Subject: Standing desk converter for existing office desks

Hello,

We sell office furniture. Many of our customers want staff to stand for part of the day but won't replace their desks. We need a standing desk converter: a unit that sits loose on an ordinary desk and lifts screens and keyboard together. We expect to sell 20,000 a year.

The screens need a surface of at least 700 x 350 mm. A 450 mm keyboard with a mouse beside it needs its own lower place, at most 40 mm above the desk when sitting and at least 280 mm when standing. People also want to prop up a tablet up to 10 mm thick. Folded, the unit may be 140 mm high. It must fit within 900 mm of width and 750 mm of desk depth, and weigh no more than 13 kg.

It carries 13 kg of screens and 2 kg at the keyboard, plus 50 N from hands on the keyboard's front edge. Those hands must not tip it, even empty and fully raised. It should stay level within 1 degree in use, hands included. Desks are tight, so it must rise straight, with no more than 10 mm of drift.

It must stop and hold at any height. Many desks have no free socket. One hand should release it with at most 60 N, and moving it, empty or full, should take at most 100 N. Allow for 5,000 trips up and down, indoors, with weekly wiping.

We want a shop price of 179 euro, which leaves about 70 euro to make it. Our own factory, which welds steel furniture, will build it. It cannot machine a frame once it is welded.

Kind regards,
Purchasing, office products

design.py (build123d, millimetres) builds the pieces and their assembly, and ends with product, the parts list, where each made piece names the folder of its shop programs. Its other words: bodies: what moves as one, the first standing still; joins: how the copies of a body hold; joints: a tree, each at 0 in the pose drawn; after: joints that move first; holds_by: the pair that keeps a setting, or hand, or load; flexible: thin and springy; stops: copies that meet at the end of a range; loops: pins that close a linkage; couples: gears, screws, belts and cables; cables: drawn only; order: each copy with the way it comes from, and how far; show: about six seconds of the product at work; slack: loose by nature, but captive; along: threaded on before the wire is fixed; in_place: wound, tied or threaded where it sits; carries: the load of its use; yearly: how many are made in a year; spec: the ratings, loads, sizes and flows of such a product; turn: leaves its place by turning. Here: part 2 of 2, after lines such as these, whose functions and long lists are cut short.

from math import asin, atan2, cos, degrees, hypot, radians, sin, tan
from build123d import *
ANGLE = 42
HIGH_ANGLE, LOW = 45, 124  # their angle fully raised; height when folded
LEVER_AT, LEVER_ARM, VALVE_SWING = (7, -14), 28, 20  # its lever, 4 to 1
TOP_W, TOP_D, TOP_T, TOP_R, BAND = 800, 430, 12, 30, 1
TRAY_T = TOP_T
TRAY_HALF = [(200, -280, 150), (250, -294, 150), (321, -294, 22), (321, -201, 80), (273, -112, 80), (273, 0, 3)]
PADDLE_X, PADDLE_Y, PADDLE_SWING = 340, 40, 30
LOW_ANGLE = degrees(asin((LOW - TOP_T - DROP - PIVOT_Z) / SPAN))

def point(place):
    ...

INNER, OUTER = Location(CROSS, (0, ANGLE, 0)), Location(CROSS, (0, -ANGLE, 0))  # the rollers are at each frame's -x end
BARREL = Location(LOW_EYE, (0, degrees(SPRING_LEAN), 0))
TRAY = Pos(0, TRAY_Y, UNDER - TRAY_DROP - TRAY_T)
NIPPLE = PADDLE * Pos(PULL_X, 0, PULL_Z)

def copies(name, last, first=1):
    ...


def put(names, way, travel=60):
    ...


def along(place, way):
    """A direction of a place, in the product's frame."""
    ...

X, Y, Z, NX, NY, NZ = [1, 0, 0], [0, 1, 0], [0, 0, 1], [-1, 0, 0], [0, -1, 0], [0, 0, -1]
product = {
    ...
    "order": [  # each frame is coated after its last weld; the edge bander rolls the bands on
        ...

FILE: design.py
        {"group": "outer frame", "steps": [
            put("Outer arm-1", Z), put("Roller pin-1", Y), put("Lower crossbar-1", Y), put(copies("Ear", 2), along(OUTER, X)),
            {"group": "rear outer arm", "steps": [put("Outer arm-2", Z), put("Roller pin-2", NY)]}, put("@rear outer arm", Y),
            put(["Bush-3", "Bush-5", "Lower roller-1"], NY), put(["Bush-4", "Bush-6", "Lower roller-2"], Y), put(copies("Pivot spacer", 4, 3), Y, 30)]},
        {"put": ["@outer frame"], "path": [[50, 0, 0], [0, 0, 80]]},

        {"group": "inner frame", "steps": [
            put("Inner arm-1", Z), put("Roller pin-3", Y), put("Lug-1", Y), put("Middle crossbar-1", Y), put("Lug-2", Y, 150), put("Upper crossbar-1", Y),
            {"group": "rear inner arm", "steps": [put("Inner arm-2", Z), put("Roller pin-4", NY)]}, put("@rear inner arm", Y),
            put(["Bush-1", "Upper roller-1"], NY), put(["Bush-2", "Upper roller-2"], Y), put(copies("Pivot spacer", 2), Y, 30)]},
        put("@inner frame", Z, 420), put("Pivot bolt-1", Y), put("Pivot bolt-2", NY),
        put("Pivot washer-1", NY, 15), put("Pivot washer-2", Y, 15), put("Pivot nut-1", NY, 15), put("Pivot nut-2", Y, 15),
        put(copies("Crossing washer", 2), Z), put("Axle-1", NY, 230), put("Axle pin-1", along(INNER, Z)),
        # With no stop pins in yet, the scissors open 2 degrees past their range and take the spring as it is sold, fully out
        put(["Gas spring barrel-1", "Gas spring rod-1", "Gas spring lever-1"], along(BARREL, NX), 80), put(["Eye bolt-1", "Head bolt-1"], Y),
        *[{"put": copies(name, 2), "path": [[0, -way, 0], [-40, 0, 120]]} for name, way in (("Thick washer", 12), ("Locknut", 9))],
        {"group": "top", "steps": [
            put("Top-1", Z), {"put": ["Top band-1"], "in_place": "wound"}, put("Liner-1", Z), put(copies("Insert", 19), NZ),
            put([*copies("Top bracket", 2), "Paddle bracket-1", "Cable clip-1"], NZ), put([*copies("Screw", 12, 7), "Screw-23"], NZ),
            # The cable comes finished: its nipple hooks into the paddle, and its adjuster slips into the slot with both nuts on
            {"group": "paddle", "steps": [
                put("Paddle-1", Z), {"put": ["Cable nipple-1"], "turn": {"at": point(NIPPLE), "axis": Y, "angle": 90}, "path": [[0, 10, 0], [0, 0, 50]]}]},
            put("@paddle", NZ), put("Paddle washer-1", NY), put("Paddle bolt-1", NY), put("Paddle washer-2", Y), put("Locknut-3", Y),
            {"group": "adjuster", "steps": [put("Cable adjuster-1", NX), put("Adjuster nut-1", X), put("Adjuster nut-2", X)]}, put("@adjuster", Y, 30)]},
        put("@top", Z), put("Pivot bolt-3", Y), put("Pivot bolt-4", NY),
        put("Pivot washer-3", NY), put("Pivot washer-4", Y), put("Pivot nut-3", NY), put("Pivot nut-4", Y),
        put("Upper track-1", NY), put("Upper track-2", Y), put(copies("Screw", 18, 13), NZ), put(copies("Pad", 6, 5), NZ),
        put(copies("Stop buffer", 2), X), put(copies("Stop pin", 2), Z),  # once the paddle has let the top down a little
        put(["Left hanger-1", "Right hanger-1"], NZ), put(copies("Screw", 6), NZ),
        {"group": "tray", "steps": [put("Tray-1", Z), {"put": ["Tray band-1"], "in_place": "wound"}, put([*copies("Insert", 23, 20), *copies("Tray pad", 3)], NZ)]},
        put("@tray", NY, 150), put(copies("Screw", 22, 19), NZ),
    ],
    "show": [
        {"move": {"paddle": PADDLE_SWING}, "seconds": 0.4}, {"move": {"lift": LOW_ANGLE - ANGLE}, "seconds": 2.2}, {"move": {"paddle": 0}, "seconds": 0.4},
        {"move": {"paddle": PADDLE_SWING}, "seconds": 0.4}, {"move": {"lift": HIGH_ANGLE - ANGLE}, "seconds": 2.2}, {"move": {"paddle": 0}, "seconds": 0.4},
    ],
    "carries": [{"on": ["Top-1"], "newtons": 130}, {"on": ["Tray-1"], "newtons": 20}],  # 15 kg in all
    "spec": {"size": [TOP_W, None, None], "grams": 11000,
             "loads": [{"on": "Tray-1", "newtons": 50, "way": NZ, "at": point(TRAY * Pos(0, TRAY_HALF[0][1] + 10, TRAY_T))}],  # hands on its front edge
             "work": [{"drive": "paddle", "by": "hand", "out": "valve", "travel": VALVE_SWING, "newtons": 225 * LEVER_AT[0]}]},  # 225 N on the valve's pin
}
